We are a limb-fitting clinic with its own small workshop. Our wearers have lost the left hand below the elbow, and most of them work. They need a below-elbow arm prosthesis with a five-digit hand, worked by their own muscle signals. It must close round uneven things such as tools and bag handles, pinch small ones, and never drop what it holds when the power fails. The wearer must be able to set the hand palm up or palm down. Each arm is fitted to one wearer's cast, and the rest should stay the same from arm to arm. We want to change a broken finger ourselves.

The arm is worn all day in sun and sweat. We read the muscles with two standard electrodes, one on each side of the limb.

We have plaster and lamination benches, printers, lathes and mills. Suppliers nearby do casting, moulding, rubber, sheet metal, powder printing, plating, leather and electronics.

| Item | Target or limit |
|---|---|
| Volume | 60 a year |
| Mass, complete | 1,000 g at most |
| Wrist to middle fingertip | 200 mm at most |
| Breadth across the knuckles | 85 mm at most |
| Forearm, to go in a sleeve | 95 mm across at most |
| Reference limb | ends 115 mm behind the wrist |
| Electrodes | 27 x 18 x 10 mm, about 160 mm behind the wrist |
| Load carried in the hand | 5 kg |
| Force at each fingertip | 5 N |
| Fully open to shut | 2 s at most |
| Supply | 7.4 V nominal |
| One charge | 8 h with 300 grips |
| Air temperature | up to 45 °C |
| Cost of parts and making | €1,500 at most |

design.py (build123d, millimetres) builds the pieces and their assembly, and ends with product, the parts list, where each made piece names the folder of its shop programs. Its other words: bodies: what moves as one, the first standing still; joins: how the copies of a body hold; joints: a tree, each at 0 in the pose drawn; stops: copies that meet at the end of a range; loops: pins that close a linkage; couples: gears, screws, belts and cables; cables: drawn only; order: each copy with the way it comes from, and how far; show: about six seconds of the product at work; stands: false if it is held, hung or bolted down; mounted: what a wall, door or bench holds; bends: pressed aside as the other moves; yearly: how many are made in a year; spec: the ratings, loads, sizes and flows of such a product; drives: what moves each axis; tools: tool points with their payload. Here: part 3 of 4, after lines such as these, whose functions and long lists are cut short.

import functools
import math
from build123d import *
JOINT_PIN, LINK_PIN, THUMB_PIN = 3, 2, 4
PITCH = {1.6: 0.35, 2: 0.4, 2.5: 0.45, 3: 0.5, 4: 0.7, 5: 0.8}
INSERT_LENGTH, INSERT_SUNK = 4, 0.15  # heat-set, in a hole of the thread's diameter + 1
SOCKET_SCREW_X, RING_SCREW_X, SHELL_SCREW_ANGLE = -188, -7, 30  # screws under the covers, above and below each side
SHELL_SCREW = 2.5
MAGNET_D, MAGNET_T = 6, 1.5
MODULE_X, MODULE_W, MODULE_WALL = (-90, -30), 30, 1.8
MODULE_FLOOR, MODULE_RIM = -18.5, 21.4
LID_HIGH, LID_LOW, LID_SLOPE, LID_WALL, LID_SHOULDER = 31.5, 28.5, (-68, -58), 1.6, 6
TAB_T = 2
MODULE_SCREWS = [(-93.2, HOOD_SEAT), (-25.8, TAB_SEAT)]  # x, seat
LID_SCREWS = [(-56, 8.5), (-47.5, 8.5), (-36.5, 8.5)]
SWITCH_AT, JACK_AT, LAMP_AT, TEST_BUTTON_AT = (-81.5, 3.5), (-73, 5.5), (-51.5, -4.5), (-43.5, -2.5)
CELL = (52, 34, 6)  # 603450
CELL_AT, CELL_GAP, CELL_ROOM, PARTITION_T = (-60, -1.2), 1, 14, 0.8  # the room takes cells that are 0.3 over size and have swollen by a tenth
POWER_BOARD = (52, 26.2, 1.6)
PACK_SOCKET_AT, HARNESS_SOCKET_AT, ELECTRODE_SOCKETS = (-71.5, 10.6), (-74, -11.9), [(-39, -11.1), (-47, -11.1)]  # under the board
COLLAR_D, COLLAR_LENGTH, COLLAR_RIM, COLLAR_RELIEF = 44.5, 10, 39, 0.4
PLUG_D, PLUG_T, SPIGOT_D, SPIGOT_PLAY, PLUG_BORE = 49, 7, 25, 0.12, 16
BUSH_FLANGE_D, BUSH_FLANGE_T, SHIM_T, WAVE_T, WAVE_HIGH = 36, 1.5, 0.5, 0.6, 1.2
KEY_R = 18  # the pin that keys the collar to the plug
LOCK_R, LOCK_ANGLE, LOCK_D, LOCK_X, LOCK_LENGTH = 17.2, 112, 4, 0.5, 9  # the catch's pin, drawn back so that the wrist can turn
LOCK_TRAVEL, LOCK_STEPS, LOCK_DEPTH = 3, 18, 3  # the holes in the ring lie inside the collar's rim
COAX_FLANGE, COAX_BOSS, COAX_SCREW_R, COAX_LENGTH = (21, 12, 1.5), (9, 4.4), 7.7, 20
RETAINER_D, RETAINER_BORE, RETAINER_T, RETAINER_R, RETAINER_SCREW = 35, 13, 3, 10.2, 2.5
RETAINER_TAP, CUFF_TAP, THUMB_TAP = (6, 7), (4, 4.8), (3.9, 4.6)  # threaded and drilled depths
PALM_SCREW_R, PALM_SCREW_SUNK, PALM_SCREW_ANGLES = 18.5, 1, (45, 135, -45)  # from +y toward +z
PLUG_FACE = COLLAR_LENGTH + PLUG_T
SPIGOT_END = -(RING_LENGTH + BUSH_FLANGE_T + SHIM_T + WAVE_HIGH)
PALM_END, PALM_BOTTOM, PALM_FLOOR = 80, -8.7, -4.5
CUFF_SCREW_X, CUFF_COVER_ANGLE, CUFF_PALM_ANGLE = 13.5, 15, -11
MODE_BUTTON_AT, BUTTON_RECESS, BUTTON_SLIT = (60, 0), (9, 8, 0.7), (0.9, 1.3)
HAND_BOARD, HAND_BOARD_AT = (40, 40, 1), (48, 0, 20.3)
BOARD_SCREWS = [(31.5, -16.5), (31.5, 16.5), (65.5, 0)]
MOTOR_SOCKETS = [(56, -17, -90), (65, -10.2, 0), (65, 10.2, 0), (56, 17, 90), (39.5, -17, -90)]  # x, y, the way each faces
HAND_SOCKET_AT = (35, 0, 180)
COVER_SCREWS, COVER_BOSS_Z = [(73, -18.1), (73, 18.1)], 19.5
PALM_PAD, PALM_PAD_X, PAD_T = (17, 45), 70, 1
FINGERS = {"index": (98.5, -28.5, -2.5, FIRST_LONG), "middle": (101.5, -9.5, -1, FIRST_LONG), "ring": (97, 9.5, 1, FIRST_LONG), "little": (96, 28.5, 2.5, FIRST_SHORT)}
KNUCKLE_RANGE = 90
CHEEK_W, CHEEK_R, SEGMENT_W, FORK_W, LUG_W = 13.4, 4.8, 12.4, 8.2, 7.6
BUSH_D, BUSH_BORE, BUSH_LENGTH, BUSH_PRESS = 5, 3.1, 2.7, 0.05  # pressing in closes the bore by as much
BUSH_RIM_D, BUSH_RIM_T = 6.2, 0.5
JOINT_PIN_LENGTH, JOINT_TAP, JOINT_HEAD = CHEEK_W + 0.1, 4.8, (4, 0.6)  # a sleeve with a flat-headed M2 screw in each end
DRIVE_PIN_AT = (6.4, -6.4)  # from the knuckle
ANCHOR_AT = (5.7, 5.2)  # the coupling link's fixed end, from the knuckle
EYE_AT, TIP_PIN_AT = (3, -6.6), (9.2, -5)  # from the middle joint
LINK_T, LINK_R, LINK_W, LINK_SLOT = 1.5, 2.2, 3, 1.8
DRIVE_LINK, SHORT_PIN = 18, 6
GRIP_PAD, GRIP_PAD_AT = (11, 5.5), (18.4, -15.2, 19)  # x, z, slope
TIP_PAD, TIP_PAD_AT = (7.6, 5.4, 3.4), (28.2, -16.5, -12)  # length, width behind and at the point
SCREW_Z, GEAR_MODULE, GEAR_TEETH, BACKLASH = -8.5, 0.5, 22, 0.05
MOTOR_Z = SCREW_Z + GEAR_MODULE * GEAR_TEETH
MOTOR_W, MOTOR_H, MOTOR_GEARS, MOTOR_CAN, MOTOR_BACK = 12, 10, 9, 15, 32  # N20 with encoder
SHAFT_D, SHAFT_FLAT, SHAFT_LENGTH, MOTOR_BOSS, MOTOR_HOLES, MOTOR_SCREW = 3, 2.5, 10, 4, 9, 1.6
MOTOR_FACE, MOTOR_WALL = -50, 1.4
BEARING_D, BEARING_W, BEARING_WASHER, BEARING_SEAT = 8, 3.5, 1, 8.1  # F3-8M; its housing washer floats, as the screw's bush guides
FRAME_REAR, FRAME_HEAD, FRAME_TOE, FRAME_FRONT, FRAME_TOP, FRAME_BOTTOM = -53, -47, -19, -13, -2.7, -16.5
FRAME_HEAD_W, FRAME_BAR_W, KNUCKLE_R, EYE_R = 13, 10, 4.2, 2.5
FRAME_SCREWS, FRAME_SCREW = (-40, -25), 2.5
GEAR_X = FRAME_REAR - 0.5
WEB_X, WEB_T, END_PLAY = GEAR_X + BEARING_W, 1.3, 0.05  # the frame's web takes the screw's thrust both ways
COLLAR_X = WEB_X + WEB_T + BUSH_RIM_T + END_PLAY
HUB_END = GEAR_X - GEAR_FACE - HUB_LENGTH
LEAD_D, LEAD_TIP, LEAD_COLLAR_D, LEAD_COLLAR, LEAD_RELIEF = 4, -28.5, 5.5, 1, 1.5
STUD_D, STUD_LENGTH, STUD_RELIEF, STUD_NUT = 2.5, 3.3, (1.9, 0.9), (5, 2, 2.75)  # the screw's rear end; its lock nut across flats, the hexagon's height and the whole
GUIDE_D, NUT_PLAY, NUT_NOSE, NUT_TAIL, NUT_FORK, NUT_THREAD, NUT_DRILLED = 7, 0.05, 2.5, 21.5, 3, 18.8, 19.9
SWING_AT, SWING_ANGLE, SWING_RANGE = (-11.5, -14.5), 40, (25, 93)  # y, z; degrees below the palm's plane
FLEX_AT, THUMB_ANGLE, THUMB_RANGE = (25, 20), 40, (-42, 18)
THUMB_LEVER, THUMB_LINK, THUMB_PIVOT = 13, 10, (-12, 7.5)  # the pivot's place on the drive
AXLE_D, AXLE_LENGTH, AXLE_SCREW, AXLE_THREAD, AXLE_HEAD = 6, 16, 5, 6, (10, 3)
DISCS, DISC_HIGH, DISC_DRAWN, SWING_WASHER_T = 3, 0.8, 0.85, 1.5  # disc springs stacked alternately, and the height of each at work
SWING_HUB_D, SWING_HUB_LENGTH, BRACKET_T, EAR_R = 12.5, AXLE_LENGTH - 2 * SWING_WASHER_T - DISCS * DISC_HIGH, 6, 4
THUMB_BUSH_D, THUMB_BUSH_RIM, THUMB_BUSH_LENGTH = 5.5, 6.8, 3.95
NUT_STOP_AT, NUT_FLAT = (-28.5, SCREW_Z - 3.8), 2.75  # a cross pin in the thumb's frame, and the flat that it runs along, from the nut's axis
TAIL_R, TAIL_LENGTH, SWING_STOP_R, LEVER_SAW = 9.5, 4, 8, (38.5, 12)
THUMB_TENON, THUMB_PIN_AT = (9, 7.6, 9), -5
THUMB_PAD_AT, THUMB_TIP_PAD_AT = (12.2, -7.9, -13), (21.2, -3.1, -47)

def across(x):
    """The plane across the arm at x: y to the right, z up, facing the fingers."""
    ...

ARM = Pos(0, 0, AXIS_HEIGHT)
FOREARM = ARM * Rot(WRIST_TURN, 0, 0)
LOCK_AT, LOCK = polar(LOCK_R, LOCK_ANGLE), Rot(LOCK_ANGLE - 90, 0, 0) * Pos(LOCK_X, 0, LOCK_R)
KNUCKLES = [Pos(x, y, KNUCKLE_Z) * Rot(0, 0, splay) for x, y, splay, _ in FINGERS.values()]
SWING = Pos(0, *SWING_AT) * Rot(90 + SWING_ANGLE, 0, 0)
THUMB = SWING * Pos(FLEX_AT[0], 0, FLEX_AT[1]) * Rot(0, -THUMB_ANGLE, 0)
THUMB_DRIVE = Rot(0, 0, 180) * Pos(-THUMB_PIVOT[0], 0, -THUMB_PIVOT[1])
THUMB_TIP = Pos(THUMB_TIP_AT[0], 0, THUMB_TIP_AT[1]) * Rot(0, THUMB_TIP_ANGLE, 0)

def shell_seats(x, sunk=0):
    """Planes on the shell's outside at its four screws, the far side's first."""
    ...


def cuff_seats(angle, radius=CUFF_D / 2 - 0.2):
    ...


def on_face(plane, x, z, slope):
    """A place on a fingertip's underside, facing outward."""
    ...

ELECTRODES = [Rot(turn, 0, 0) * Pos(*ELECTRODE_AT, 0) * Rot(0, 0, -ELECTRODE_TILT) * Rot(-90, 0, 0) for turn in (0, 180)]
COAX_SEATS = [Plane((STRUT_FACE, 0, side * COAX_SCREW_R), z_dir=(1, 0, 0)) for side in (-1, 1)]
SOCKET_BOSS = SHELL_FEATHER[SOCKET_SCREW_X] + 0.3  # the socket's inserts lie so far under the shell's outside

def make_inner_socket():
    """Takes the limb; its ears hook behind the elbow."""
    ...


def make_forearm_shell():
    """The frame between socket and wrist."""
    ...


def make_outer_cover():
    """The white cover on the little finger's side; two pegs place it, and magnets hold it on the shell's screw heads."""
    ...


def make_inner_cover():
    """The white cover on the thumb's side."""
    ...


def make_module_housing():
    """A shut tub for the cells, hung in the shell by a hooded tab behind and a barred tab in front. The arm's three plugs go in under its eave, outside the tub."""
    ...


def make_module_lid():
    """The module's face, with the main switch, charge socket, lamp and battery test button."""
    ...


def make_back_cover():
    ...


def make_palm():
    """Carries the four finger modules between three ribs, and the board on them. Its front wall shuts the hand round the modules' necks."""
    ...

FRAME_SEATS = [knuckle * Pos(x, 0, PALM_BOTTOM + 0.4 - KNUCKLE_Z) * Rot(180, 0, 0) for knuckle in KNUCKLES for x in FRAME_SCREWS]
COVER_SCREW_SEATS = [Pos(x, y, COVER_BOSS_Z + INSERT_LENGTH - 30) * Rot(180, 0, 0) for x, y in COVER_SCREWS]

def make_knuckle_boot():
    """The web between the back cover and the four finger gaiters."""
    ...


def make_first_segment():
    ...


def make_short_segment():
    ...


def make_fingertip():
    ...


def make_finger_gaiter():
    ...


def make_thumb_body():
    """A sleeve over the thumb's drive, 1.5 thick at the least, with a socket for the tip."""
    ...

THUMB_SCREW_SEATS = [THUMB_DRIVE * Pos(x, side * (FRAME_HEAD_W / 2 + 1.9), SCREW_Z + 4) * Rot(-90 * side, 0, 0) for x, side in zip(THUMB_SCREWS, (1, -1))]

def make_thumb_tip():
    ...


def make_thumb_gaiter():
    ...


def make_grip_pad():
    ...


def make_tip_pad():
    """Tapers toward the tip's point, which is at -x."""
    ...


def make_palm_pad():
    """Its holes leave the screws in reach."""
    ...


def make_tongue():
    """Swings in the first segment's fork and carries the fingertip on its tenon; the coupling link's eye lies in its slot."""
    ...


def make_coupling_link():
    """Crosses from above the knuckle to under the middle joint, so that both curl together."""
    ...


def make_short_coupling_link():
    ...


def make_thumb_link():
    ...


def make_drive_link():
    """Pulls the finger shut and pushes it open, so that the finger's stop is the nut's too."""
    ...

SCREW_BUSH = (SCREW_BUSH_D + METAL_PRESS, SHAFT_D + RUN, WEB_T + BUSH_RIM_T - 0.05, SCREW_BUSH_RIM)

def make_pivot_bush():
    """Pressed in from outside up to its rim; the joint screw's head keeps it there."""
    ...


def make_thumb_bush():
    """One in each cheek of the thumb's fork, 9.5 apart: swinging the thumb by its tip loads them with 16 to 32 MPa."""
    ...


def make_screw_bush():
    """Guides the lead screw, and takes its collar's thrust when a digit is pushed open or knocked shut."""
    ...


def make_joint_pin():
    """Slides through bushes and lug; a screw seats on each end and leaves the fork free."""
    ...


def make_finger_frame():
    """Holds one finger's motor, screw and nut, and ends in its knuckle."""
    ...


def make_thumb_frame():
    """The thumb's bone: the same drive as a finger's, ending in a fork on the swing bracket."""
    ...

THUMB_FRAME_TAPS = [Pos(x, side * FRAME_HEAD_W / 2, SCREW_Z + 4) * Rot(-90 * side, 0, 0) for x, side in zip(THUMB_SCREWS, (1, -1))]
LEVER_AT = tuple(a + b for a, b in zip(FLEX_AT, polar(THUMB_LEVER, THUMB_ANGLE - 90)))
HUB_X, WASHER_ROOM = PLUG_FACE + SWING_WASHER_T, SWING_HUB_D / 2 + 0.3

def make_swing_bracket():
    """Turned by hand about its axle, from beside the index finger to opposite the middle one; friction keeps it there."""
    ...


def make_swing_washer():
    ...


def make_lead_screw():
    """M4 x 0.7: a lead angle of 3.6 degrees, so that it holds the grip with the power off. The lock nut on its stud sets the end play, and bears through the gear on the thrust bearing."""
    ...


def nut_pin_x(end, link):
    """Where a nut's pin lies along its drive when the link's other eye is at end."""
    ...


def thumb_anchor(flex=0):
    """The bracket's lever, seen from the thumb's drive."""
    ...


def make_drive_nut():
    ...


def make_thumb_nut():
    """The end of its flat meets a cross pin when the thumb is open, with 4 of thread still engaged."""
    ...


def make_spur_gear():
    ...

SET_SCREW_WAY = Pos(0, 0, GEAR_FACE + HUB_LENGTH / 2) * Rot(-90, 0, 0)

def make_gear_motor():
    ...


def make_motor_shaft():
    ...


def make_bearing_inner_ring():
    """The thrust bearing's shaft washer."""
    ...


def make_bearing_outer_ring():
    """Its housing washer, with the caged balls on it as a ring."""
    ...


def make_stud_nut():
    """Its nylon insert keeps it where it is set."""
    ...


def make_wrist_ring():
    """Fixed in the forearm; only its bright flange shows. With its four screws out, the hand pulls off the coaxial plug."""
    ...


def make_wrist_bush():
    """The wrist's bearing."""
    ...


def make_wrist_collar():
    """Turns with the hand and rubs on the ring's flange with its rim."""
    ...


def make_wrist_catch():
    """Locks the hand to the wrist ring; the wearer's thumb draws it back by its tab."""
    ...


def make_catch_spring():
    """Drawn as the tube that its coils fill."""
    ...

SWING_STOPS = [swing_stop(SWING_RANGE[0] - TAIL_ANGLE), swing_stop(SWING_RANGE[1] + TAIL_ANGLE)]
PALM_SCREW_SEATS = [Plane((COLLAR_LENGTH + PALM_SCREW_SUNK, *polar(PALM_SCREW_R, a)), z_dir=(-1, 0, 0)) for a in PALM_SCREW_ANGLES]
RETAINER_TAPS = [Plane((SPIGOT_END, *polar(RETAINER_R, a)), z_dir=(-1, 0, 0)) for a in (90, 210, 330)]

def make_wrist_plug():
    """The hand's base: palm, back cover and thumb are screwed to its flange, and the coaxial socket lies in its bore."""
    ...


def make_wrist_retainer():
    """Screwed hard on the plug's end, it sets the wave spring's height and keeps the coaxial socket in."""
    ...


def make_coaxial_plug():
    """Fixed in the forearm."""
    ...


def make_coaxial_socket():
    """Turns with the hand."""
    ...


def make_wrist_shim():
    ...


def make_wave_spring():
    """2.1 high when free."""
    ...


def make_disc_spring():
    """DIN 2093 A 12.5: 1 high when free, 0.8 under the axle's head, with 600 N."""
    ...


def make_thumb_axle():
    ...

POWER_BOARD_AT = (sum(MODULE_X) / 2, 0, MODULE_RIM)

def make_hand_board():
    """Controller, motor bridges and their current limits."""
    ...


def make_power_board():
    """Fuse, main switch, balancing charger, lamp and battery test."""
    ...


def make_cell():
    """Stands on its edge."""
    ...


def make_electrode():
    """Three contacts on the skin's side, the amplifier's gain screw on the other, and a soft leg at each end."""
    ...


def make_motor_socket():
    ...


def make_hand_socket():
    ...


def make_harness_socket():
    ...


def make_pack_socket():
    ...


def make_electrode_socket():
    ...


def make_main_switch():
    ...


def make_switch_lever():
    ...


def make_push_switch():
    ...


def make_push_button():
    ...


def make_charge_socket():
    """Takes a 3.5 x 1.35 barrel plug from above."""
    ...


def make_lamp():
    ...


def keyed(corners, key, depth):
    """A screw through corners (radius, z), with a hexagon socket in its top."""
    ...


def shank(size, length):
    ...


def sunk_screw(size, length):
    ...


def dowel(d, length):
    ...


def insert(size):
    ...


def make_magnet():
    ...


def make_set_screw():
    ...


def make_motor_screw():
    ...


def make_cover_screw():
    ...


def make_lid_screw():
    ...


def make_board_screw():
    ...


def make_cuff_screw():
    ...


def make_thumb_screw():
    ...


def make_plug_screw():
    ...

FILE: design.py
def make_frame_screw():
    return sunk_screw(FRAME_SCREW, 6)


def make_shell_screw():
    return sunk_screw(SHELL_SCREW, 6)


def make_ring_screw():
    return sunk_screw(SHELL_SCREW, 8)


def make_palm_screw():
    return sunk_screw(3, 10)


def make_small_insert():
    return insert(2)


def make_shell_insert():
    return insert(SHELL_SCREW)


def make_palm_insert():
    return insert(3)


def make_joint_screw():
    head, high = JOINT_HEAD
    return keyed([*shank(2, 4), (1, 0), (head / 2, 0), (head / 2, high - 0.2), (head / 2 - 0.3, high), (0, high)], 1.2, 0.8)


def make_thumb_pin():
    return dowel(THUMB_PIN, 14)


def make_nut_stop():
    return dowel(LINK_PIN, 8)


def make_long_pin():
    return dowel(LINK_PIN, 12)


def make_grooved_pin():
    return dowel(LINK_PIN, 12)


def make_short_pin():
    return dowel(LINK_PIN, SHORT_PIN)


def make_swing_stop():
    return dowel(LINK_PIN, 10)


# ---------------------------------------------------------------- where every copy lies
def on_xz(place, x, z, y=0):
    return place * Pos(x, y, z)


def cross_pin(place, at, length):
    """A pin centred across a finger."""
    return place * Pos(at[0], -length / 2, at[1]) * Rot(-90, 0, 0)


def between(place, start, end):
    """A link from eye to eye in a finger's middle plane."""
    return place * Plane((start[0], LINK_T / 2, start[1]), x_dir=(end[0] - start[0], 0, end[1] - start[1]), z_dir=(0, -1, 0)).location


def rearward(place, x, z, turn=0):
    """On a drive's screw or motor axis, facing the gears."""
    return place * Plane((x, 0, z), x_dir=(0, 1, 0), z_dir=(-1, 0, 0)).location * Rot(0, 0, turn)


def seated(place, seats):
    return [place * (seat.location if isinstance(seat, Plane) else seat) for seat in seats]


LENGTHS = [first for *_, first in FINGERS.values()]
ROOTS = [ARM * knuckle for knuckle in KNUCKLES]
MIDDLES = [root * Pos(first, 0, 0) for root, first in zip(ROOTS, LENGTHS)]
BRACKET, THUMB_ROOT = ARM * SWING, ARM * THUMB
THUMB_END = THUMB_ROOT * THUMB_TIP
DRIVES = [*ROOTS, THUMB_ROOT * THUMB_DRIVE]
LINK_ENDS = [DRIVE_PIN_AT] * 4 + [thumb_anchor()]
NUT_PINS = [(nut_pin_x(end, link), SCREW_Z) for end, link in zip(LINK_ENDS, [DRIVE_LINK] * 4 + [THUMB_LINK])]
MESH = 180 + 180 / GEAR_TEETH  # the motor's gear stands half a tooth on

SCREWS = [on_xz(drive, 0, SCREW_Z) for drive in DRIVES]
BEARINGS, SHAFT_WASHERS, STUD_NUTS = ([rearward(drive, x, SCREW_Z) for drive in DRIVES] for x in (WEB_X, GEAR_X + BEARING_WASHER, HUB_END))
SCREW_BUSHES = [on_xz(drive, WEB_X + WEB_T + BUSH_RIM_T - SCREW_BUSH[2], SCREW_Z) for drive in DRIVES]
MOTORS = [rearward(drive, MOTOR_FACE, MOTOR_Z) for drive in DRIVES]
SHAFTS = [motor * Rot(0, 0, MESH) for motor in MOTORS]
MOTOR_SCREWS = [motor * Pos(side * MOTOR_HOLES / 2, 0, MOTOR_WALL) for motor in MOTORS for side in (-1, 1)]
GEARS = [rearward(drive, GEAR_X, z, turn) for z, turn in ((SCREW_Z, 0), (MOTOR_Z, MESH)) for drive in DRIVES]
SET_SCREWS = [gear * SET_SCREW_WAY * Pos(0, 0, SHAFT_FLAT - SHAFT_D / 2 + 2.5) for gear in GEARS]
NUTS = [on_xz(drive, *pin) for drive, pin in zip(DRIVES, NUT_PINS)]
DRIVE_LINKS = [between(drive, pin, end) for drive, pin, end in zip(DRIVES, NUT_PINS, LINK_ENDS)]
COUPLERS = [between(root, ANCHOR_AT, (first + EYE_AT[0], EYE_AT[1])) for root, first in zip(ROOTS, LENGTHS)]
BUSHES = [place * Rot(0, 0, 90 * side) * Pos(CHEEK_W / 2 - BUSH_LENGTH, 0) for place in ROOTS + MIDDLES for side in (-1, 1)]
THUMB_BUSHES = [THUMB_ROOT * Rot(0, 0, 90 * side) * Pos(FRAME_HEAD_W / 2 + BUSH_RIM_T - THUMB_BUSH_LENGTH, 0) for side in (-1, 1)]
JOINT_PINS = [place * Rot(0, 0, 90) * Pos(-JOINT_PIN_LENGTH / 2, 0) for place in ROOTS + MIDDLES]
JOINT_SCREWS = [place * Rot(-90 * side, 0, 0) * Pos(0, 0, JOINT_PIN_LENGTH / 2) for place in ROOTS + MIDDLES for side in (-1, 1)]
LONG_PINS = [*(cross_pin(middle, TIP_PIN_AT, 12) for middle in MIDDLES), ARM * across(COLLAR_LENGTH - 6).location * Pos(0, KEY_R)]
GROOVED_PINS = [*(cross_pin(root, DRIVE_PIN_AT, 12) for root in ROOTS), cross_pin(THUMB_END, (THUMB_PIN_AT, 0), 12)]
SHORT_PINS = [cross_pin(place, at, SHORT_PIN) for places, at in ((NUTS, (0, 0)), (ROOTS, ANCHOR_AT), ([BRACKET], LEVER_AT), (MIDDLES, EYE_AT)) for place in places]
GRIP_PADS, TIP_PADS = ([*(on_face(middle, *finger) for middle in MIDDLES), on_face(THUMB_END, *thumb)] for finger, thumb in ((GRIP_PAD_AT, THUMB_PAD_AT), (TIP_PAD_AT, THUMB_TIP_PAD_AT)))


def along_arm(place, x, y=0, z=0):
    return place * across(x).location * Pos(y, z)

SWING_WASHERS = [along_arm(ARM, x, *SWING_AT) for x in (PLUG_FACE, HUB_X + SWING_HUB_LENGTH)]
DISC_X = HUB_X + SWING_HUB_LENGTH + SWING_WASHER_T
DISC_SPRINGS = [along_arm(ARM, DISC_X + (k + k % 2) * DISC_DRAWN, *SWING_AT) * Rot(180 * (k % 2), 0, 0) for k in range(DISCS)]
SHIM_X = SPIGOT_END + WAVE_HIGH
SHELL_SEATS = seated(FOREARM, shell_seats(SOCKET_SCREW_X) + shell_seats(RING_SCREW_X))
SHELL_SCREWS = SHELL_SEATS[:4] + [FOREARM * Pos(x, 0, seat + TAB_T) for x, seat in MODULE_SCREWS]
SHELL_INSERTS = seated(FOREARM, shell_seats(SOCKET_SCREW_X, SOCKET_BOSS)) + [FOREARM * Pos(x, 0, seat - INSERT_SUNK) for x, seat in MODULE_SCREWS]
RING_SCREWS = SHELL_SEATS[4:] + seated(ARM, [tap.offset(RETAINER_T) for tap in RETAINER_TAPS])
CUFF_SCREWS = seated(ARM, cuff_seats(CUFF_COVER_ANGLE) + cuff_seats(CUFF_PALM_ANGLE))
PALM_SCREWS = seated(ARM, PALM_SCREW_SEATS)
PALM_INSERTS = [screw * Pos(0, 0, PALM_SCREW_SUNK - PLUG_T) for screw in PALM_SCREWS]
FRAME_SCREW_PLACES = seated(ARM, FRAME_SEATS)
THUMB_SCREW_PLACES = seated(THUMB_ROOT, THUMB_SCREW_SEATS)
COVER_SCREW_PLACES = seated(ARM, COVER_SCREW_SEATS)
SMALL_INSERTS = [*(ARM * Pos(x, y, HAND_BOARD_AT[2]) for x, y in BOARD_SCREWS), *(ARM * Pos(x, y, COVER_BOSS_Z) * Rot(180, 0, 0) for x, y in COVER_SCREWS),
                 *(FOREARM * Pos(x, y, MODULE_RIM) for x, y in LID_SCREWS), *seated(FOREARM, COAX_SEATS)]
PLUG_SCREWS = seated(FOREARM, [seat.offset(COAX_FLANGE[2]) for seat in COAX_SEATS])
CELLS = [FOREARM * Pos(CELL_AT[0], CELL_AT[1] + side * (CELL[2] + CELL_GAP) / 2, MODULE_FLOOR + MODULE_WALL) for side in (-1, 1)]


def on_board(place, at, size, x, y, turn=0):
    return place * Pos(x, y, at[2] + size[2]) * Rot(0, 0, turn)


def under_board(place, at, x, y, turn=0):
    return place * Pos(x, y, at[2]) * Rot(0, 0, turn) * Rot(180, 0, 0)


ON_HAND_BOARD = functools.partial(on_board, ARM, HAND_BOARD_AT, HAND_BOARD)
ON_POWER_BOARD = functools.partial(on_board, FOREARM, POWER_BOARD_AT, POWER_BOARD)
BUTTONS = [ON_HAND_BOARD(*MODE_BUTTON_AT, 90), ON_POWER_BOARD(*TEST_BUTTON_AT)]
SWITCH = ON_POWER_BOARD(*SWITCH_AT)
MOTOR_PLUGS = [ON_HAND_BOARD(*socket) for socket in MOTOR_SOCKETS]
HAND_PLUG = ON_HAND_BOARD(*HAND_SOCKET_AT)
HARNESS_PLUG = under_board(FOREARM, POWER_BOARD_AT, *HARNESS_SOCKET_AT)
PACK_PLUG = under_board(FOREARM, POWER_BOARD_AT, *PACK_SOCKET_AT)
ELECTRODE_PLUGS = [under_board(FOREARM, POWER_BOARD_AT, *at) for at in ELECTRODE_SOCKETS]

if __name__ == "__main__":
    finger_frame, segment, tongue, fingertip, gaiter = make_finger_frame(), make_first_segment(), make_tongue(), make_fingertip(), make_finger_gaiter()
    coupling_link, drive_link, bush, thumb_bush, screw_bush = make_coupling_link(), make_drive_link(), make_pivot_bush(), make_thumb_bush(), make_screw_bush()
    lead_screw, nut, gear, motor, shaft = make_lead_screw(), make_drive_nut(), make_spur_gear(), make_gear_motor(), make_motor_shaft()
    inner_ring, outer_ring, stud_nut, joint_screw = make_bearing_inner_ring(), make_bearing_outer_ring(), make_stud_nut(), make_joint_screw()
    pad, tip_pad, washer, disc_spring, grooved_pin = make_grip_pad(), make_tip_pad(), make_swing_washer(), make_disc_spring(), make_grooved_pin()
    joint_pin, long_pin, short_pin, swing_stop_pin, magnet = make_joint_pin(), make_long_pin(), make_short_pin(), make_swing_stop(), make_magnet()
    set_screw, motor_screw, cover_screw, lid_screw, board_screw = make_set_screw(), make_motor_screw(), make_cover_screw(), make_lid_screw(), make_board_screw()
    cuff_screw, thumb_screw, frame_screw, shell_screw, ring_screw = make_cuff_screw(), make_thumb_screw(), make_frame_screw(), make_shell_screw(), make_ring_screw()
    palm_screw, small_insert, shell_insert, palm_insert = make_palm_screw(), make_small_insert(), make_shell_insert(), make_palm_insert()
    cell, electrode, push_switch, push_button = make_cell(), make_electrode(), make_push_switch(), make_push_button()
    motor_socket, electrode_socket, plug_screw = make_motor_socket(), make_electrode_socket(), make_plug_screw()
    assembly = Compound(children=[
        FOREARM * make_inner_socket(),  # Inner socket-1
        FOREARM * make_forearm_shell(),  # Forearm shell-1
        FOREARM * make_outer_cover(),  # Outer cover-1
        FOREARM * make_inner_cover(),  # Inner cover-1
        *[seat * magnet for seat in SHELL_SEATS],  # Magnet
        *[FOREARM * place * electrode for place in ELECTRODES],  # Electrode
        FOREARM * make_module_housing(),  # Module housing-1
        FOREARM * make_module_lid(),  # Module lid-1
        *[place * cell for place in CELLS],  # Cell
        FOREARM * Pos(POWER_BOARD_AT) * make_power_board(),  # Power board-1
        SWITCH * make_main_switch(),  # Main switch-1
        SWITCH * make_switch_lever(),  # Switch lever-1
        ON_POWER_BOARD(*JACK_AT) * make_charge_socket(),  # Charge socket-1
        ON_POWER_BOARD(*LAMP_AT) * make_lamp(),  # Lamp-1
        PACK_PLUG * make_pack_socket(),  # Pack socket-1
        *[place * electrode_socket for place in ELECTRODE_PLUGS],  # Electrode socket
        FOREARM * make_wrist_ring(),  # Wrist ring-1
        FOREARM * make_wrist_bush(),  # Wrist bush-1
        ARM * make_wrist_collar(),  # Wrist collar-1
        ARM * LOCK * make_wrist_catch(),  # Wrist catch-1
        along_arm(ARM, LOCK_X + LOCK_LENGTH, *LOCK_AT) * make_catch_spring(),  # Catch spring-1
        ARM * make_wrist_plug(),  # Wrist plug-1
        ARM * make_wrist_retainer(),  # Wrist retainer-1
        along_arm(ARM, SHIM_X) * make_wrist_shim(),  # Wrist shim-1
        along_arm(ARM, SPIGOT_END) * make_wave_spring(),  # Wave spring-1
        FOREARM * make_coaxial_plug(),  # Coaxial plug-1
        ARM * make_coaxial_socket(),  # Coaxial socket-1
        ARM * make_palm(),  # Palm-1
        ARM * make_back_cover(),  # Back cover-1
        ARM * make_knuckle_boot(),  # Knuckle boot-1
        ARM * Pos(PALM_PAD_X, 0, PALM_BOTTOM - PAD_T) * make_palm_pad(),  # Palm pad-1
        ARM * Pos(HAND_BOARD_AT) * make_hand_board(),  # Hand board-1
        *[place * push_switch for place in BUTTONS],  # Push switch
        *[place * push_button for place in BUTTONS],  # Push button
        *[place * motor_socket for place in MOTOR_PLUGS],  # Motor socket
        HAND_PLUG * make_hand_socket(),  # Hand socket-1
        HARNESS_PLUG * make_harness_socket(),  # Harness socket-1
        *[root * finger_frame for root in ROOTS],  # Finger frame
        *[root * segment for root in ROOTS[:3]],  # First segment
        ROOTS[3] * make_short_segment(),  # Short segment-1
        *[root * gaiter for root in ROOTS],  # Finger gaiter
        *[middle * tongue for middle in MIDDLES],  # Tongue
        *[middle * fingertip for middle in MIDDLES],  # Fingertip
        *[place * coupling_link for place in COUPLERS[:3]],  # Coupling link
        COUPLERS[3] * make_short_coupling_link(),  # Short coupling link-1
        *[place * drive_link for place in DRIVE_LINKS[:4]],  # Drive link
        BRACKET * make_swing_bracket(),  # Swing bracket-1
        *[place * thumb_bush for place in THUMB_BUSHES],  # Thumb bush
        cross_pin(THUMB_ROOT, (0, 0), 14) * make_thumb_pin(),  # Thumb pin-1
        *[place * washer for place in SWING_WASHERS],  # Swing washer
        *[place * disc_spring for place in DISC_SPRINGS],  # Disc spring
        along_arm(ARM, PLUG_FACE, *SWING_AT) * make_thumb_axle(),  # Thumb axle-1
        *[along_arm(ARM, HUB_X + TAIL_LENGTH - 11, *at) * swing_stop_pin for at in SWING_STOPS],  # Swing stop
        DRIVES[4] * make_thumb_frame(),  # Thumb frame-1
        DRIVE_LINKS[4] * make_thumb_link(),  # Thumb link-1
        THUMB_ROOT * make_thumb_body(),  # Thumb body-1
        THUMB_END * make_thumb_tip(),  # Thumb tip-1
        THUMB_ROOT * make_thumb_gaiter(),  # Thumb gaiter-1
        *[place * pad for place in GRIP_PADS],  # Grip pad
        *[place * tip_pad for place in TIP_PADS],  # Tip pad
        *[place * motor for place in MOTORS],  # Gear motor
        *[place * shaft for place in SHAFTS],  # Motor shaft
        *[place * gear for place in GEARS],  # Spur gear
        *[place * lead_screw for place in SCREWS],  # Lead screw
        *[place * nut for place in NUTS[:4]],  # Drive nut
        NUTS[4] * make_thumb_nut(),  # Thumb nut-1
        cross_pin(DRIVES[4], NUT_STOP_AT, 8) * make_nut_stop(),  # Nut stop-1
        *[place * inner_ring for place in SHAFT_WASHERS],  # Bearing inner ring
        *[place * outer_ring for place in BEARINGS],  # Bearing outer ring
        *[place * screw_bush for place in SCREW_BUSHES],  # Screw bush
        *[place * stud_nut for place in STUD_NUTS],  # Stud nut
        *[place * bush for place in BUSHES],  # Pivot bush
        *[place * joint_pin for place in JOINT_PINS],  # Joint pin
        *[place * joint_screw for place in JOINT_SCREWS],  # Joint screw
        *[place * long_pin for place in LONG_PINS],  # Long pin
        *[place * grooved_pin for place in GROOVED_PINS],  # Grooved pin
        *[place * short_pin for place in SHORT_PINS],  # Short pin
        *[place * set_screw for place in SET_SCREWS],  # Set screw
        *[place * motor_screw for place in MOTOR_SCREWS],  # Motor screw
        *[place * frame_screw for place in FRAME_SCREW_PLACES],  # Frame screw
        *[place * thumb_screw for place in THUMB_SCREW_PLACES],  # Thumb screw
        *[place * palm_screw for place in PALM_SCREWS],  # Palm screw
        *[place * cuff_screw for place in CUFF_SCREWS],  # Cuff screw
        *[place * cover_screw for place in COVER_SCREW_PLACES],  # Cover screw
        *[ON_HAND_BOARD(x, y) * board_screw for x, y in BOARD_SCREWS],  # Board screw
        *[FOREARM * Pos(x, y, LID_LOW - 0.8) * lid_screw for x, y in LID_SCREWS],  # Lid screw
        *[place * shell_screw for place in SHELL_SCREWS],  # Shell screw
        *[place * ring_screw for place in RING_SCREWS],  # Ring screw
        *[place * plug_screw for place in PLUG_SCREWS],  # Plug screw
        *[place * small_insert for place in SMALL_INSERTS],  # Small insert
        *[place * shell_insert for place in SHELL_INSERTS],  # Shell insert
        *[place * palm_insert for place in PALM_INSERTS],  # Palm insert
    ])


# ---------------------------------------------------------------- the product
def point(place, x=0, y=0, z=0):
    return [round(c, 4) for c in (place * Pos(x, y, z)).position]


def way(place, x=0, y=0, z=0):
    return [round(c, 6) for c in (place * Pos(x, y, z)).position - place.position]


def named(piece, *numbers):
    return [f"{piece}-{n}" for n in numbers]


def made(name, material, finish, **more):
    return {name: {"folder": name.lower().replace(" ", "_"), "material": material, "finish": finish, **more}}


def thread(size, start, end, male=False):
    return {"male": male, "d": size, "pitch": PITCH[size], "from": list(start), "to": list(end)}


def tapped(size, mouths, depth):
    return [thread(size, point(mouth), point(mouth, z=-depth)) for mouth in seated(Location(), mouths)]


def put(copy, direction, travel=15):
    return {"put": copy if isinstance(copy, list) else [copy], "from": direction, "travel": travel}


def driven(piece, places, numbers, travel=12):
    """Screws, inserts and pins, each along its own axis."""
    return [put(f"{piece}-{n}", way(places[n - 1], z=1), travel) for n in numbers]


def pushed_in(piece, places, numbers, travel=8):
    """Turned pieces, each along its own x."""
    return [put(f"{piece}-{n}", way(places[n - 1], x=1), travel) for n in numbers]


def hinge(name, on, moves, place, axis, **more):
    return {"name": name, "type": "hinge", "on": on, "moves": moves, "at": point(place), "axis": way(place, *axis), **more}


X, Y, Z = (1, 0, 0), (0, 1, 0), (0, 0, 1)
FORWARD, BACKWARD, UP, DOWN = [1, 0, 0], [-1, 0, 0], [0, 0, 1], [0, 0, -1]
DIGITS = [*FINGERS, "thumb"]
FRAMES = [*named("Finger frame", 1, 2, 3, 4), "Thumb frame-1"]
SEGMENTS = [*named("First segment", 1, 2, 3), "Short segment-1"]
COUPLING_LINKS = [*named("Coupling link", 1, 2, 3), "Short coupling link-1"]
RODS = [*named("Drive nut", 1, 2, 3, 4), "Thumb nut-1"]
PULL_LINKS = [*named("Drive link", 1, 2, 3, 4), "Thumb link-1"]
HAND_BOARD_PARTS = ["Push switch-1", *named("Motor socket", 1, 2, 3, 4, 5), "Hand socket-1"]
POWER_BOARD_PARTS = ["Main switch-1", "Push switch-2", "Charge socket-1", "Lamp-1", "Pack socket-1", "Harness socket-1", *named("Electrode socket", 1, 2)]

BLACK, GLOSS, ANODISED, STEEL = "#2b2d2f plastic", "#0c0d10 plastic", "#1d1d1f anodised", "stainless steel"
MOTOR = "N20 micro gear motor, 6 V, 50:1, 590 rpm, 1.6 A and 84 N mm at stall, with Hall encoder"
THRUST_BEARING = "thrust ball bearing F3-8M, 3 x 8 x 3.5, static 590 N"
SLIDE_SWITCH, TACT_SWITCH = "slide switch SPDT 8.6 x 4.4, 12 V 0.3 A", "tact switch 6 x 6 x 7, SMD, 12 V 50 mA"
PIECES = {
    **made("Inner socket", "PETG", "#d8dfe1 plastic"),
    **made("Forearm shell", "PETG", "#1c2233 plastic"),
    **made("Outer cover", "ASA", "#eceff2 plastic"),
    **made("Inner cover", "ASA", "#eceff2 plastic"),
    **{key: value for name in ("Module housing", "Module lid", "Palm", "Back cover", "First segment", "Short segment", "Fingertip", "Thumb body", "Thumb tip")
       for key, value in made(name, "PETG", BLACK).items()},
    **made("Knuckle boot", "rubber CR", GLOSS),
    **made("Finger gaiter", "rubber CR", GLOSS),
    **made("Thumb gaiter", "rubber CR", GLOSS),
    **made("Grip pad", "rubber NBR", "black rubber"),
    **made("Tip pad", "rubber NBR", "black rubber"),
    **made("Palm pad", "rubber NBR", "black rubber"),
    **made("Finger frame", "aluminium 6061-T6", ANODISED, threads=tapped(FRAME_SCREW, [Pos(x, 0, FRAME_BOTTOM) * Rot(180, 0, 0) for x in FRAME_SCREWS], 4.4)),
    **made("Thumb frame", "aluminium 6061-T6", ANODISED, threads=tapped(2, THUMB_FRAME_TAPS, THUMB_TAP[0])),
    **made("Swing bracket", "aluminium 6061-T6", ANODISED),
    **made("Tongue", "aluminium 6061-T6", ANODISED),
    **{key: value for name in ("Coupling link", "Short coupling link", "Drive link", "Thumb link") for key, value in made(name, "stainless steel 304", STEEL).items()},
    **made("Joint pin", "stainless steel 303", STEEL, threads=[thread(2, (end, 0, 0), (abs(end - JOINT_TAP), 0, 0)) for end in (0, JOINT_PIN_LENGTH)]),
    **made("Pivot bush", "acetal (POM)", BLACK),
    **made("Thumb bush", "phosphor bronze", "bronze"),
    **made("Screw bush", "phosphor bronze", "bronze"),
    **made("Swing washer", "phosphor bronze", "bronze"),
    **made("Lead screw", "stainless steel 303", STEEL, threads=[thread(LEAD_D, (LEAD_TIP, 0, 0), (COLLAR_X + LEAD_COLLAR + LEAD_RELIEF, 0, 0), True),
                                                                 thread(STUD_D, (HUB_END - STUD_LENGTH, 0, 0), (HUB_END, 0, 0), True)]),
    **{key: value for name in ("Drive nut", "Thumb nut")
       for key, value in made(name, "phosphor bronze", "bronze", threads=[thread(LEAD_D, (-NUT_TAIL, 0, 0), (NUT_THREAD - NUT_TAIL, 0, 0))]).items()},
    **made("Spur gear", "brass C360", "brass"),
    **made("Wrist ring", "stainless steel 303", STEEL),
    **made("Wrist bush", "acetal (POM)", BLACK),
    **made("Wrist collar", "aluminium 6061-T6", ANODISED),
    **made("Wrist catch", "stainless steel 303", STEEL),
    **made("Wrist plug", "aluminium 6061-T6", "aluminium"),
    **made("Wrist retainer", "aluminium 6061-T6", "aluminium"),
    **made("Hand board", "FR4", "green plastic"),
    **made("Power board", "FR4", "green plastic"),
    "Gear motor": {"bought": MOTOR, "finish": "steel", "material": "steel", "grams": 8.5, "threads": tapped(MOTOR_SCREW, [Pos(side * MOTOR_HOLES / 2, 0) for side in (-1, 1)], 2)},
    "Motor shaft": {"bought": MOTOR, "finish": "steel", "material": "steel", "grams": 1.5},
    "Bearing inner ring": {"bought": THRUST_BEARING, "finish": "steel", "material": "bearing steel 100Cr6", "grams": 0.3},
    "Bearing outer ring": {"bought": THRUST_BEARING, "finish": "steel", "material": "bearing steel 100Cr6", "grams": 0.5},
    "Stud nut": {"bought": f"ISO10511 M{STUD_D}"},
    "Wave spring": {"bought": "wave spring washer 25 x 35 x 0.6, 200 N at 1.2", "finish": "steel", "material": "spring steel", "grams": 2.2, "flexible": True},
    "Catch spring": {"bought": "compression spring 3.2 x 10, wire 0.4, 1.5 N/mm", "finish": "steel", "material": "spring steel", "grams": 0.1, "flexible": True},
    "Wrist shim": {"bought": "shim ring DIN 988 25 x 35 x 0.5", "finish": "steel", "material": "steel", "grams": 1.9},
    "Disc spring": {"bought": "disc spring DIN 2093 A, 12.5 x 6.2 x 0.7, 660 N", "finish": "blackened steel", "material": "spring steel", "grams": 0.5, "flexible": True},
    "Thumb axle": {"bought": "low-head shoulder screw 6 x 16, M5 x 6, 12.9", "finish": "blackened steel", "material": "alloy steel 12.9", "grams": 6.2,
                   "threads": [thread(AXLE_SCREW, (0, 0, 0), (0, 0, -AXLE_THREAD), True)]},
    "Cell": {"bought": "high-rate lithium polymer cell 6 x 34 x 52, 3.7 V 1100 mAh 10 C, with potted 6 A protection and thermistor", "finish": "aluminium", "material": "lithium polymer", "grams": 22},
    "Electrode": {"bought": "myoelectrode 27 x 18 x 10 with amplifier and gain screw, 5 to 19 V 1 mA", "finish": "grey plastic", "material": "ABS", "grams": 4.4},
    "Motor socket": {"bought": "JST SH 6-pin side-entry socket with plug, 1 A", "finish": "white plastic", "material": "PA6", "grams": 0.2},
    "Hand socket": {"bought": "Molex Pico-Lock 1.5 6-pin side-entry socket with plug, 3 A a pin", "finish": BLACK, "material": "PA6", "grams": 0.4},
    "Coaxial plug": {"bought": "coaxial wrist plug for myoelectric hands, 4 rings, 12 V 5 A, with lead", "finish": BLACK, "material": "PA6", "grams": 4},
    "Coaxial socket": {"bought": "coaxial wrist socket for myoelectric hands, 4 contacts, 12 V 5 A, with lead", "finish": BLACK, "material": "PA6", "grams": 5},
    "Harness socket": {"bought": "JST PH 8-pin socket with plug, 2 A a pin", "finish": "white plastic", "material": "PA6", "grams": 0.7},
    "Pack socket": {"bought": "JST PH 9-pin socket with plug, 2 A a pin", "finish": "white plastic", "material": "PA6", "grams": 0.8},
    "Electrode socket": {"bought": "JST SH 3-pin top-entry socket with plug, 1 A", "finish": "white plastic", "material": "PA6", "grams": 0.2},
    "Main switch": {"bought": SLIDE_SWITCH, "finish": "steel", "material": "steel", "grams": 0.4},
    "Switch lever": {"bought": SLIDE_SWITCH, "finish": BLACK, "material": "PA6", "grams": 0.1},
    "Push switch": {"bought": TACT_SWITCH, "finish": BLACK, "material": "PA6", "grams": 0.2},
    "Push button": {"bought": TACT_SWITCH, "finish": BLACK, "material": "PA6", "grams": 0.1},
    "Charge socket": {"bought": "upright DC socket 3.5 x 1.35, 12 V 1 A", "finish": BLACK, "material": "PA6", "grams": 0.7},
    "Lamp": {"bought": "white LED 3 mm, 3 V 20 mA", "finish": "white plastic", "material": "PC", "grams": 0.1},
    "Magnet": {"bought": f"MAGNET {MAGNET_D}x{MAGNET_T}"},
    "Thumb pin": {"bought": "hardened dowel pin 4 m6 x 14, steel, ISO 8734", "finish": "steel", "material": "hardened steel, 60 HRC", "grams": 1.4},
    "Long pin": {"bought": "hardened dowel pin 2 m6 x 12, steel, ISO 8734", "finish": "steel", "material": "hardened steel, 60 HRC", "grams": 0.3},
    "Short pin": {"bought": "hardened dowel pin 2 m6 x 6, steel, ISO 8734", "finish": "steel", "material": "hardened steel, 60 HRC", "grams": 0.15},
    "Nut stop": {"bought": "hardened dowel pin 2 m6 x 8, steel, ISO 8734", "finish": "steel", "material": "hardened steel, 60 HRC", "grams": 0.2},
    "Grooved pin": {"bought": "half-length grooved pin 2 x 12, hardened alloy steel, ISO 8745", "finish": "steel", "material": "hardened steel", "grams": 0.3},
    "Swing stop": {"bought": "hardened dowel pin 2 m6 x 10, steel, ISO 8734", "finish": "steel", "material": "hardened steel, 60 HRC", "grams": 0.25},
    "Joint screw": {"bought": "ultra-low-head Torx screw M2 x 4, head 4 x 0.6, stainless", "finish": "blackened steel", "material": "stainless steel A2", "grams": 0.12,
                    "threads": [thread(2, (0, 0, 0), (0, 0, -4), True)]},
    "Set screw": {"bought": "ISO4026 M2x2.5"},
    "Motor screw": {"bought": "ISO4762 M1.6x3"},
    "Cover screw": {"bought": "ISO4762 M2x30"},
    "Lid screw": {"bought": "ISO4762 M2x10", "finish": "blackened steel"},
    "Board screw": {"bought": "ISO4762 M2x5"},
    "Cuff screw": {"bought": "ISO10642 M2x6", "finish": "blackened steel"},
    "Thumb screw": {"bought": "ISO10642 M2x5"},
    "Plug screw": {"bought": "ISO10642 M2x5"},
    "Frame screw": {"bought": "ISO10642 M2.5x6", "finish": "blackened steel"},
    "Shell screw": {"bought": "ISO10642 M2.5x6", "finish": "blackened steel"},
    "Ring screw": {"bought": "ISO10642 M2.5x8"},
    "Palm screw": {"bought": "ISO10642 M3x10"},
    "Small insert": {"bought": "INSERT M2x4"},
    "Shell insert": {"bought": "INSERT M2.5x4"},
    "Palm insert": {"bought": "INSERT M3x4"},
}

bodies = {
    "forearm": ["Inner socket-1"],
    "hand": ["Wrist collar-1", "Wrist plug-1", "Wrist retainer-1", "Wrist shim-1", "Wave spring-1", "Catch spring-1", "Long pin-5", "Coaxial socket-1", "Palm-1", "Back cover-1", "Knuckle boot-1", "Palm pad-1",
             "Hand board-1", *HAND_BOARD_PARTS, "Thumb axle-1", *named("Disc spring", 1, 2, 3), *named("Swing washer", 1, 2), *named("Swing stop", 1, 2), *named("Ring screw", 5, 6, 7),
             *named("Palm screw", 1, 2, 3), *named("Palm insert", 1, 2, 3), *named("Cuff screw", 1, 2, 3, 4), *named("Cover screw", 1, 2), *named("Board screw", 1, 2, 3),
             *named("Small insert", 1, 2, 3, 4, 5), *named("Frame screw", *range(1, 9))],
    "thumb base": ["Swing bracket-1", "Thumb pin-1", "Short pin-10"],
    "thumb": ["Thumb body-1", "Thumb tip-1", "Thumb gaiter-1", "Grip pad-5", "Tip pad-5", "Grooved pin-5", "Nut stop-1", *named("Thumb bush", 1, 2), *named("Thumb screw", 1, 2)],
    "wrist catch": ["Wrist catch-1"], "switch lever": ["Switch lever-1"], "mode button": ["Push button-1"], "test button": ["Push button-2"],
}
# Set screws, motor screws, joint screws, the retainer's screws and the thumb's axle go in with threadlocker.
joins = [["Wrist bush-1", "Wrist ring-1", "press"], ["Long pin-5", "Wrist plug-1", "press"], ["Coaxial socket-1", "Wrist plug-1", "glue"],
         ["Knuckle boot-1", "Back cover-1", "glue"], ["Palm pad-1", "Palm-1", "glue"],
         ["Short pin-10", "Swing bracket-1", "press"], ["Grooved pin-5", "Thumb tip-1", "press"], ["Thumb gaiter-1", "Thumb body-1", "press"],
         *([copy, host, how] for copies, host, how in (
             (named("Swing stop", 1, 2), "Wrist plug-1", "press"), (["Thumb pin-1"], "Swing bracket-1", "press"),
             (["Nut stop-1", *named("Thumb bush", 1, 2)], "Thumb frame-1", "press"), (["Grip pad-5", "Tip pad-5"], "Thumb tip-1", "glue"),
             (named("Palm insert", 1, 2, 3) + named("Small insert", 1, 2, 3), "Palm-1", "press"), (named("Small insert", 4, 5), "Back cover-1", "press"),
             (named("Small insert", 6, 7, 8), "Module housing-1", "press"), (named("Shell insert", 1, 2, 3, 4), "Inner socket-1", "press"),
             (named("Shell insert", 5, 6) + named("Small insert", 9, 10), "Forearm shell-1", "press"),
             (named("Electrode", 1, 2), "Inner socket-1", "press"), (named("Cell", 1, 2), "Module housing-1", "glue"),
             (named("Magnet", 1, 2, 5, 6), "Outer cover-1", "glue"), (named("Magnet", 3, 4, 7, 8), "Inner cover-1", "glue"),
             (HAND_BOARD_PARTS, "Hand board-1", "solder"), (POWER_BOARD_PARTS, "Power board-1", "solder")) for copy in copies),
         *([magnet, screw, "magnet"] for magnet, screw in zip(named("Magnet", *range(1, 9)), named("Shell screw", 1, 2, 3, 4) + named("Ring screw", 1, 2, 3, 4)))]
joints = [
    hinge("wrist", "forearm", "hand", ARM, X, holds_by=["Wrist shim-1", "Wrist bush-1"]),
    {"name": "wrist catch", "type": "slide", "on": "hand", "moves": "wrist catch", "at": point(ARM * LOCK), "axis": BACKWARD, "range": [0, LOCK_TRAVEL], "holds_by": ["Catch spring-1", "Wrist catch-1"]},
    hinge("thumb swing", "hand", "thumb base", BRACKET, X, range=[limit - SWING_ANGLE for limit in SWING_RANGE], holds_by=["Swing washer-2", "Swing bracket-1"]),
    hinge("thumb", "thumb base", "thumb", THUMB_ROOT, Y, range=list(THUMB_RANGE)),
    {"name": "main switch", "type": "slide", "on": "forearm", "moves": "switch lever", "at": point(SWITCH), "axis": way(SWITCH, *Y), "range": [0, 2], "holds_by": ["Switch lever-1", "Main switch-1"]},
    *({"name": name, "type": "slide", "on": on, "moves": name, "at": point(place), "axis": way(place, z=-1), "range": [0, 0.25]}
      for name, on, place in zip(("mode button", "test button"), ("hand", "forearm"), BUTTONS)),
]
loops, couples, bends, drives, digit_groups = [], [], [], [], []

for n, (digit, drive, frame, push, pull) in enumerate(zip(DIGITS, DRIVES, FRAMES, RODS, PULL_LINKS), 1):
    base = "thumb" if digit == "thumb" else "hand"
    nut, screw, motor, rod = (f"{digit} {part}" for part in ("nut", "screw", "motor", "rod"))
    bodies[base] += [frame, f"Gear motor-{n}", f"Bearing outer ring-{n}", f"Screw bush-{n}", *named("Motor screw", 2 * n - 1, 2 * n)]
    bodies |= {nut: [push, f"Short pin-{n}"], rod: [pull], motor: [f"Motor shaft-{n}", f"Spur gear-{n + 5}", f"Set screw-{n + 5}"],
               screw: [f"Lead screw-{n}", f"Bearing inner ring-{n}", f"Spur gear-{n}", f"Set screw-{n}", f"Stud nut-{n}"]}
    joins += [[f"Screw bush-{n}", frame, "press"], [f"Short pin-{n}", push, "press"]]
    joints += [{"name": nut, "type": "slide", "on": base, "moves": nut, "at": point(NUTS[n - 1]), "axis": way(drive, x=-1)}, hinge(rod, nut, rod, NUTS[n - 1], Y),
               hinge(screw, base, screw, BEARINGS[n - 1], Z), hinge(motor, base, motor, MOTORS[n - 1], Z)]
    loops += [{"between": [rod, "thumb base" if digit == "thumb" else digit], "at": point(on_xz(drive, *LINK_ENDS[n - 1])), "axis": way(drive, *Y)}]
    couples += [{"follows": screw, "drive": nut, "ratio": -360 / PITCH[LEAD_D], "between": [f"Lead screw-{n}", push]},
                {"follows": motor, "drive": screw, "ratio": -1, "between": named("Spur gear", n + 5, n)}]
    # The nut pulls 54 N at a quarter of the stall torque and 128 N at 1 A (gears 95%, screw 30%), on 7.1 of lever at the open finger and 10.4 at the shut thumb.
    # It runs 8.5 mm a second at 7.4 V. A fingertip's full load asks more than the first figure only within 20 degrees of open; the screw then holds it with no current.
    # Opening, the collar rubs on its bush and the nut pushes with 0.6 of these. Each digit finds its zero by stalling gently on its open stop.
    drives += [{"joint": digit, "by": [f"Gear motor-{n}", f"Motor shaft-{n}"], **({"rated": 0.55, "peak": 1.3, "speed": 35} if digit == "thumb" else {"rated": 0.38, "peak": 0.9, "speed": 60})}]
    ahead, behind, over = (way(drive, *v) for v in (X, BACKWARD, Z))
    digit_groups += [
        {"group": f"{digit} drive", "steps": [
            {"put": [frame]}, put(f"Screw bush-{n}", ahead, 65), *(pushed_in("Thumb bush", THUMB_BUSHES, (1, 2)) if digit == "thumb" else []), put(f"Lead screw-{n}", ahead, 75),
            put([f"Bearing inner ring-{n}", f"Bearing outer ring-{n}"], behind), put([f"Gear motor-{n}", f"Motor shaft-{n}"], over), *driven("Motor screw", MOTOR_SCREWS, (2 * n - 1, 2 * n)),
            put(f"Spur gear-{n}", behind), put(f"Spur gear-{n + 5}", behind), put(f"Stud nut-{n}", behind), *driven("Set screw", SET_SCREWS, (n, n + 5))]},
        {"group": rod, "steps": [{"put": [push]}, put(pull, ahead), *driven("Short pin", SHORT_PINS, [n]),
                                 *([put("Swing bracket-1", ahead, 30), *driven("Short pin", SHORT_PINS, [10])] if digit == "thumb" else [])]}]

for n, (finger, root, middle, segment, coupler) in enumerate(zip(FINGERS, ROOTS, MIDDLES, SEGMENTS, COUPLING_LINKS), 1):
    tip, link_body, near, far = f"{finger} tip", f"{finger} coupler", (2 * n - 1, 2 * n), (2 * n + 7, 2 * n + 8)
    bodies["hand"] += [f"Short pin-{n + 5}", f"Joint pin-{n}", *named("Joint screw", *near)]
    bodies |= {finger: [segment, f"Finger gaiter-{n}", f"Grooved pin-{n}", *named("Pivot bush", *near, *far)], link_body: [coupler],
               tip: [f"Tongue-{n}", f"Fingertip-{n}", f"Grip pad-{n}", f"Tip pad-{n}", f"Joint pin-{n + 4}", *named("Joint screw", *far), f"Long pin-{n}", f"Short pin-{n + 10}"]}
    joins += [[f"Short pin-{n + 5}", f"Finger frame-{n}", "press"], *([pad, f"Fingertip-{n}", "glue"] for pad in (f"Grip pad-{n}", f"Tip pad-{n}")),
              *([copy, segment, "press"] for copy in (f"Finger gaiter-{n}", f"Grooved pin-{n}", *named("Pivot bush", *near, *far))),
              *([copy, f"Tongue-{n}", "press"] for copy in (f"Long pin-{n}", f"Short pin-{n + 10}"))]
    joints += [hinge(finger, "hand", finger, root, Y, range=[0, KNUCKLE_RANGE]), hinge(tip, finger, tip, middle, Y), hinge(link_body, "hand", link_body, on_xz(root, *ANCHOR_AT), Y)]
    loops += [{"between": [link_body, tip], "at": point(on_xz(middle, *EYE_AT)), "axis": way(root, *Y)}]
    bends += [[f"Finger gaiter-{n}", other] for other in (f"Finger frame-{n}", "Knuckle boot-1", coupler, f"Tongue-{n}", f"Fingertip-{n}", "Palm-1")]
    ahead, under, beside = way(root, *X), way(root, *DOWN), way(root, *Y)
    digit_groups += [
        {"group": f"{finger} tongue", "steps": [{"put": [f"Tongue-{n}"]}, put(coupler, under), *driven("Short pin", SHORT_PINS, [n + 10])]},
        {"group": f"{finger} finger", "steps": [{"put": [segment]}, *pushed_in("Pivot bush", BUSHES, (*near, *far)), put(f"@{finger} tongue", under, 25), put(f"Joint pin-{n + 4}", beside)]},
        {"group": f"{finger} module", "steps": [
            {"put": [f"@{finger} drive"]}, put(f"@{finger} rod", ahead, 50), put(f"@{finger} finger", ahead, 25), put(f"Joint pin-{n}", beside), *driven("Joint screw", JOINT_SCREWS, near),
            *driven("Short pin", SHORT_PINS, [n + 5]), *driven("Grooved pin", GROOVED_PINS, [n], 15), put(f"Finger gaiter-{n}", ahead, 70), *driven("Joint screw", JOINT_SCREWS, far),
            put(f"Fingertip-{n}", ahead), *driven("Long pin", LONG_PINS, [n], 15), *driven("Grip pad", GRIP_PADS, [n]), *driven("Tip pad", TIP_PADS, [n])]}]

TOP, THUMBWARD = way(FOREARM, *Z), way(THUMB_ROOT, *X)
order = [
    *digit_groups,
    {"group": "thumb axle", "steps": [{"put": ["Thumb axle-1"]}, *(put(copy, BACKWARD, 25) for copy in (*named("Disc spring", 3, 2, 1), "Swing washer-2"))]},
    {"group": "thumb module", "steps": [
        {"put": ["@thumb drive"]}, put("@thumb rod", way(DRIVES[4], *X), 45), put("Thumb pin-1", way(THUMB_ROOT, *Y)), put("Nut stop-1", way(DRIVES[4], *Y)), put("Thumb body-1", THUMBWARD, 40),
        *driven("Thumb screw", THUMB_SCREW_PLACES, (1, 2)), put("Thumb tip-1", way(THUMB_END, *X)), *driven("Grooved pin", GROOVED_PINS, [5], 15), put("Thumb gaiter-1", THUMBWARD, 110),
        *driven("Grip pad", GRIP_PADS, [5]), *driven("Tip pad", TIP_PADS, [5]), put("@thumb axle", FORWARD, 70), put("Swing washer-1", BACKWARD, 10)]},
    {"group": "palm", "steps": [{"put": ["Palm-1"]}, *driven("Palm insert", PALM_INSERTS, (1, 2, 3)), *driven("Small insert", SMALL_INSERTS, (1, 2, 3))]},
    {"group": "controller", "steps": [{"put": ["Hand board-1"]}, put(["Push switch-1", "Push button-1"], UP), put([*named("Motor socket", 1, 2, 3, 4, 5), "Hand socket-1"], UP)]},
    {"group": "back", "steps": [{"put": ["Back cover-1"]}, *driven("Small insert", SMALL_INSERTS, (4, 5)), put("Knuckle boot-1", DOWN, 30)]},
    {"group": "wrist bearing", "steps": [{"put": ["Wrist ring-1"]}, put("Wrist bush-1", BACKWARD)]},
    {"group": "wrist collar", "steps": [{"put": ["Wrist collar-1"]}, put("Wrist catch-1", FORWARD), put("Catch spring-1", FORWARD)]},
    {"group": "hand", "steps": [
        {"put": ["Wrist plug-1"]}, put(named("Swing stop", 1, 2), FORWARD), put("Long pin-5", BACKWARD, 25), put("Coaxial socket-1", BACKWARD, 25),
        put("@palm", FORWARD), *driven("Palm screw", PALM_SCREWS, (1, 2, 3)),
        *driven("Cuff screw", CUFF_SCREWS, (3, 4)), *(put(f"@{finger} module", UP, 35) for finger in FINGERS), put(named("Frame screw", *range(1, 9)), DOWN),
        {"put": ["@thumb module"], "path": [[AXLE_THREAD + 0.5, 0, 0], way(BRACKET, z=40)]},
        put("@controller", UP), put(named("Board screw", 1, 2, 3), UP), put("@back", UP, 40), put(named("Cover screw", 1, 2), DOWN, 35), *driven("Cuff screw", CUFF_SCREWS, (1, 2)),
        put("Palm pad-1", DOWN), put("@wrist collar", BACKWARD, 30), put("@wrist bearing", BACKWARD, 20), put("Wrist shim-1", BACKWARD),
        put("Wave spring-1", BACKWARD), put("Wrist retainer-1", BACKWARD), put(named("Ring screw", 5, 6, 7), BACKWARD)]},
    {"group": "socket", "steps": [{"put": ["Inner socket-1"]}, *driven("Shell insert", SHELL_INSERTS, (1, 2, 3, 4)), *driven("Electrode", seated(FOREARM, ELECTRODES), (1, 2))]},
    {"group": "power", "steps": [{"put": ["Power board-1"]}, put(["Main switch-1", "Switch lever-1"], TOP), put(["Push switch-2", "Push button-2"], TOP), put(["Charge socket-1", "Lamp-1"], TOP),
                                 put(["Pack socket-1", "Harness socket-1", *named("Electrode socket", 1, 2)], way(FOREARM, *DOWN))]},
    {"group": "module", "steps": [{"put": ["Module housing-1"]}, put(named("Small insert", 6, 7, 8), TOP), put("Cell-1", TOP, 50), put("Cell-2", TOP, 50), put("@power", TOP, 25),
                                  put("Module lid-1", TOP), put(named("Lid screw", 1, 2, 3), TOP)]},
    *({"group": side, "steps": [{"put": [cover]}, *(put(f"Magnet-{n}", way(SHELL_SEATS[n - 1], z=-1), 5) for n in magnets)]}
      for side, cover, magnets in (("outer side", "Outer cover-1", (1, 2, 5, 6)), ("inner side", "Inner cover-1", (3, 4, 7, 8)))),
    {"put": ["Forearm shell-1"]}, put(named("Shell insert", 5, 6), TOP), put(named("Small insert", 9, 10), FORWARD), put("Coaxial plug-1", FORWARD, 30), put(named("Plug screw", 1, 2), FORWARD, 25),
    put("@socket", BACKWARD, 110), *driven("Shell screw", SHELL_SCREWS, (1, 2, 3, 4)),
    put("@hand", FORWARD, 25), *driven("Ring screw", RING_SCREWS, (1, 2, 3, 4)), put("@module", TOP, 60), put(named("Shell screw", 5, 6), TOP),
    put("@outer side", way(FOREARM, y=1), 40), put("@inner side", way(FOREARM, y=-1), 40),
]


def cable(d, finish, *stations):
    """Stations are (body, frame, place, heading), in that frame."""
    return {"d": d, "finish": finish, "through": [[body, point(frame, *at), way(frame, *Vector(heading).normalized())] for body, frame, at, heading in stations]}


ENCODER = (MOTOR_FACE + MOTOR_GEARS + MOTOR_CAN + 2.5, MOTOR_Z + MOTOR_H / 2)  # x and top of its board, on a drive
FLEX = "black rubber"
MOTOR_LEADS = [(-1, 0.7, "red plastic"), (0, 0.7, "grey plastic"), (1, 0.7, "black plastic")]  # side, thickness: a motor lead each side of the encoder's ribbon
IN_FOREARM, IN_HAND = ("forearm", FOREARM), ("hand", ARM)
ELECTRODE_RUNS = [[((-99, 6, -10), (0.4, -1, -0.4)), ((-84, -18, -17), (1, -0.3, 0)), ((-55, -22, -6), (1, 0.1, 0.6)), ((-40, -14, 7), (0.3, 0.6, 0.8))],
                  [((-96, -21, -16), (1, 0, -0.2)), ((-72, -25, -4), (1, 0, 0.5)), ((-50, -15, 6), (0.6, 0.6, 0.6))]]
THUMB_LOOP = [((34.5, -26.8, 20), (-1, -0.2, -0.8)), ((25.5, -24.5, 9.5), DOWN), ((31.2, -23.5, 3.5), X), ((37, -22, 9.5), Z), ((31, -21, 15.5), BACKWARD), ((25, -21, 9.5), DOWN), ((30, -21.4, -4), (0.3, 0, -1))]
PACK_RUNS = [("red plastic", 6, [((-85, -4.7, 16.1), Z), ((-85, -0.5, 20.3), Y), ((-85, 7, 20.3), Y), ((-85, 11.8, 15), DOWN), ((-74, 11.4, -11), X), ((-65, 10.6, 0), Z)]),
             ("grey plastic", 0, [((-83.7, 4.1, -6), Y), ((-78, 10, -9), (1, 0, -0.5)), ((-62, 9.6, -13), X), ((-52, 9.6, -6), Z), ((-63, 8.6, 3), (-1, 0, 0.3))]),
             (FLEX, -6, [((-83.7, 4.1, 0), Y), ((-79, 8.8, -2), (1, 0, -0.5)), ((-64, 8, -10), X), ((-58, 8, -4.5), Z), ((-69, 8.2, 2), (-1, 0.1, 0.4))])]
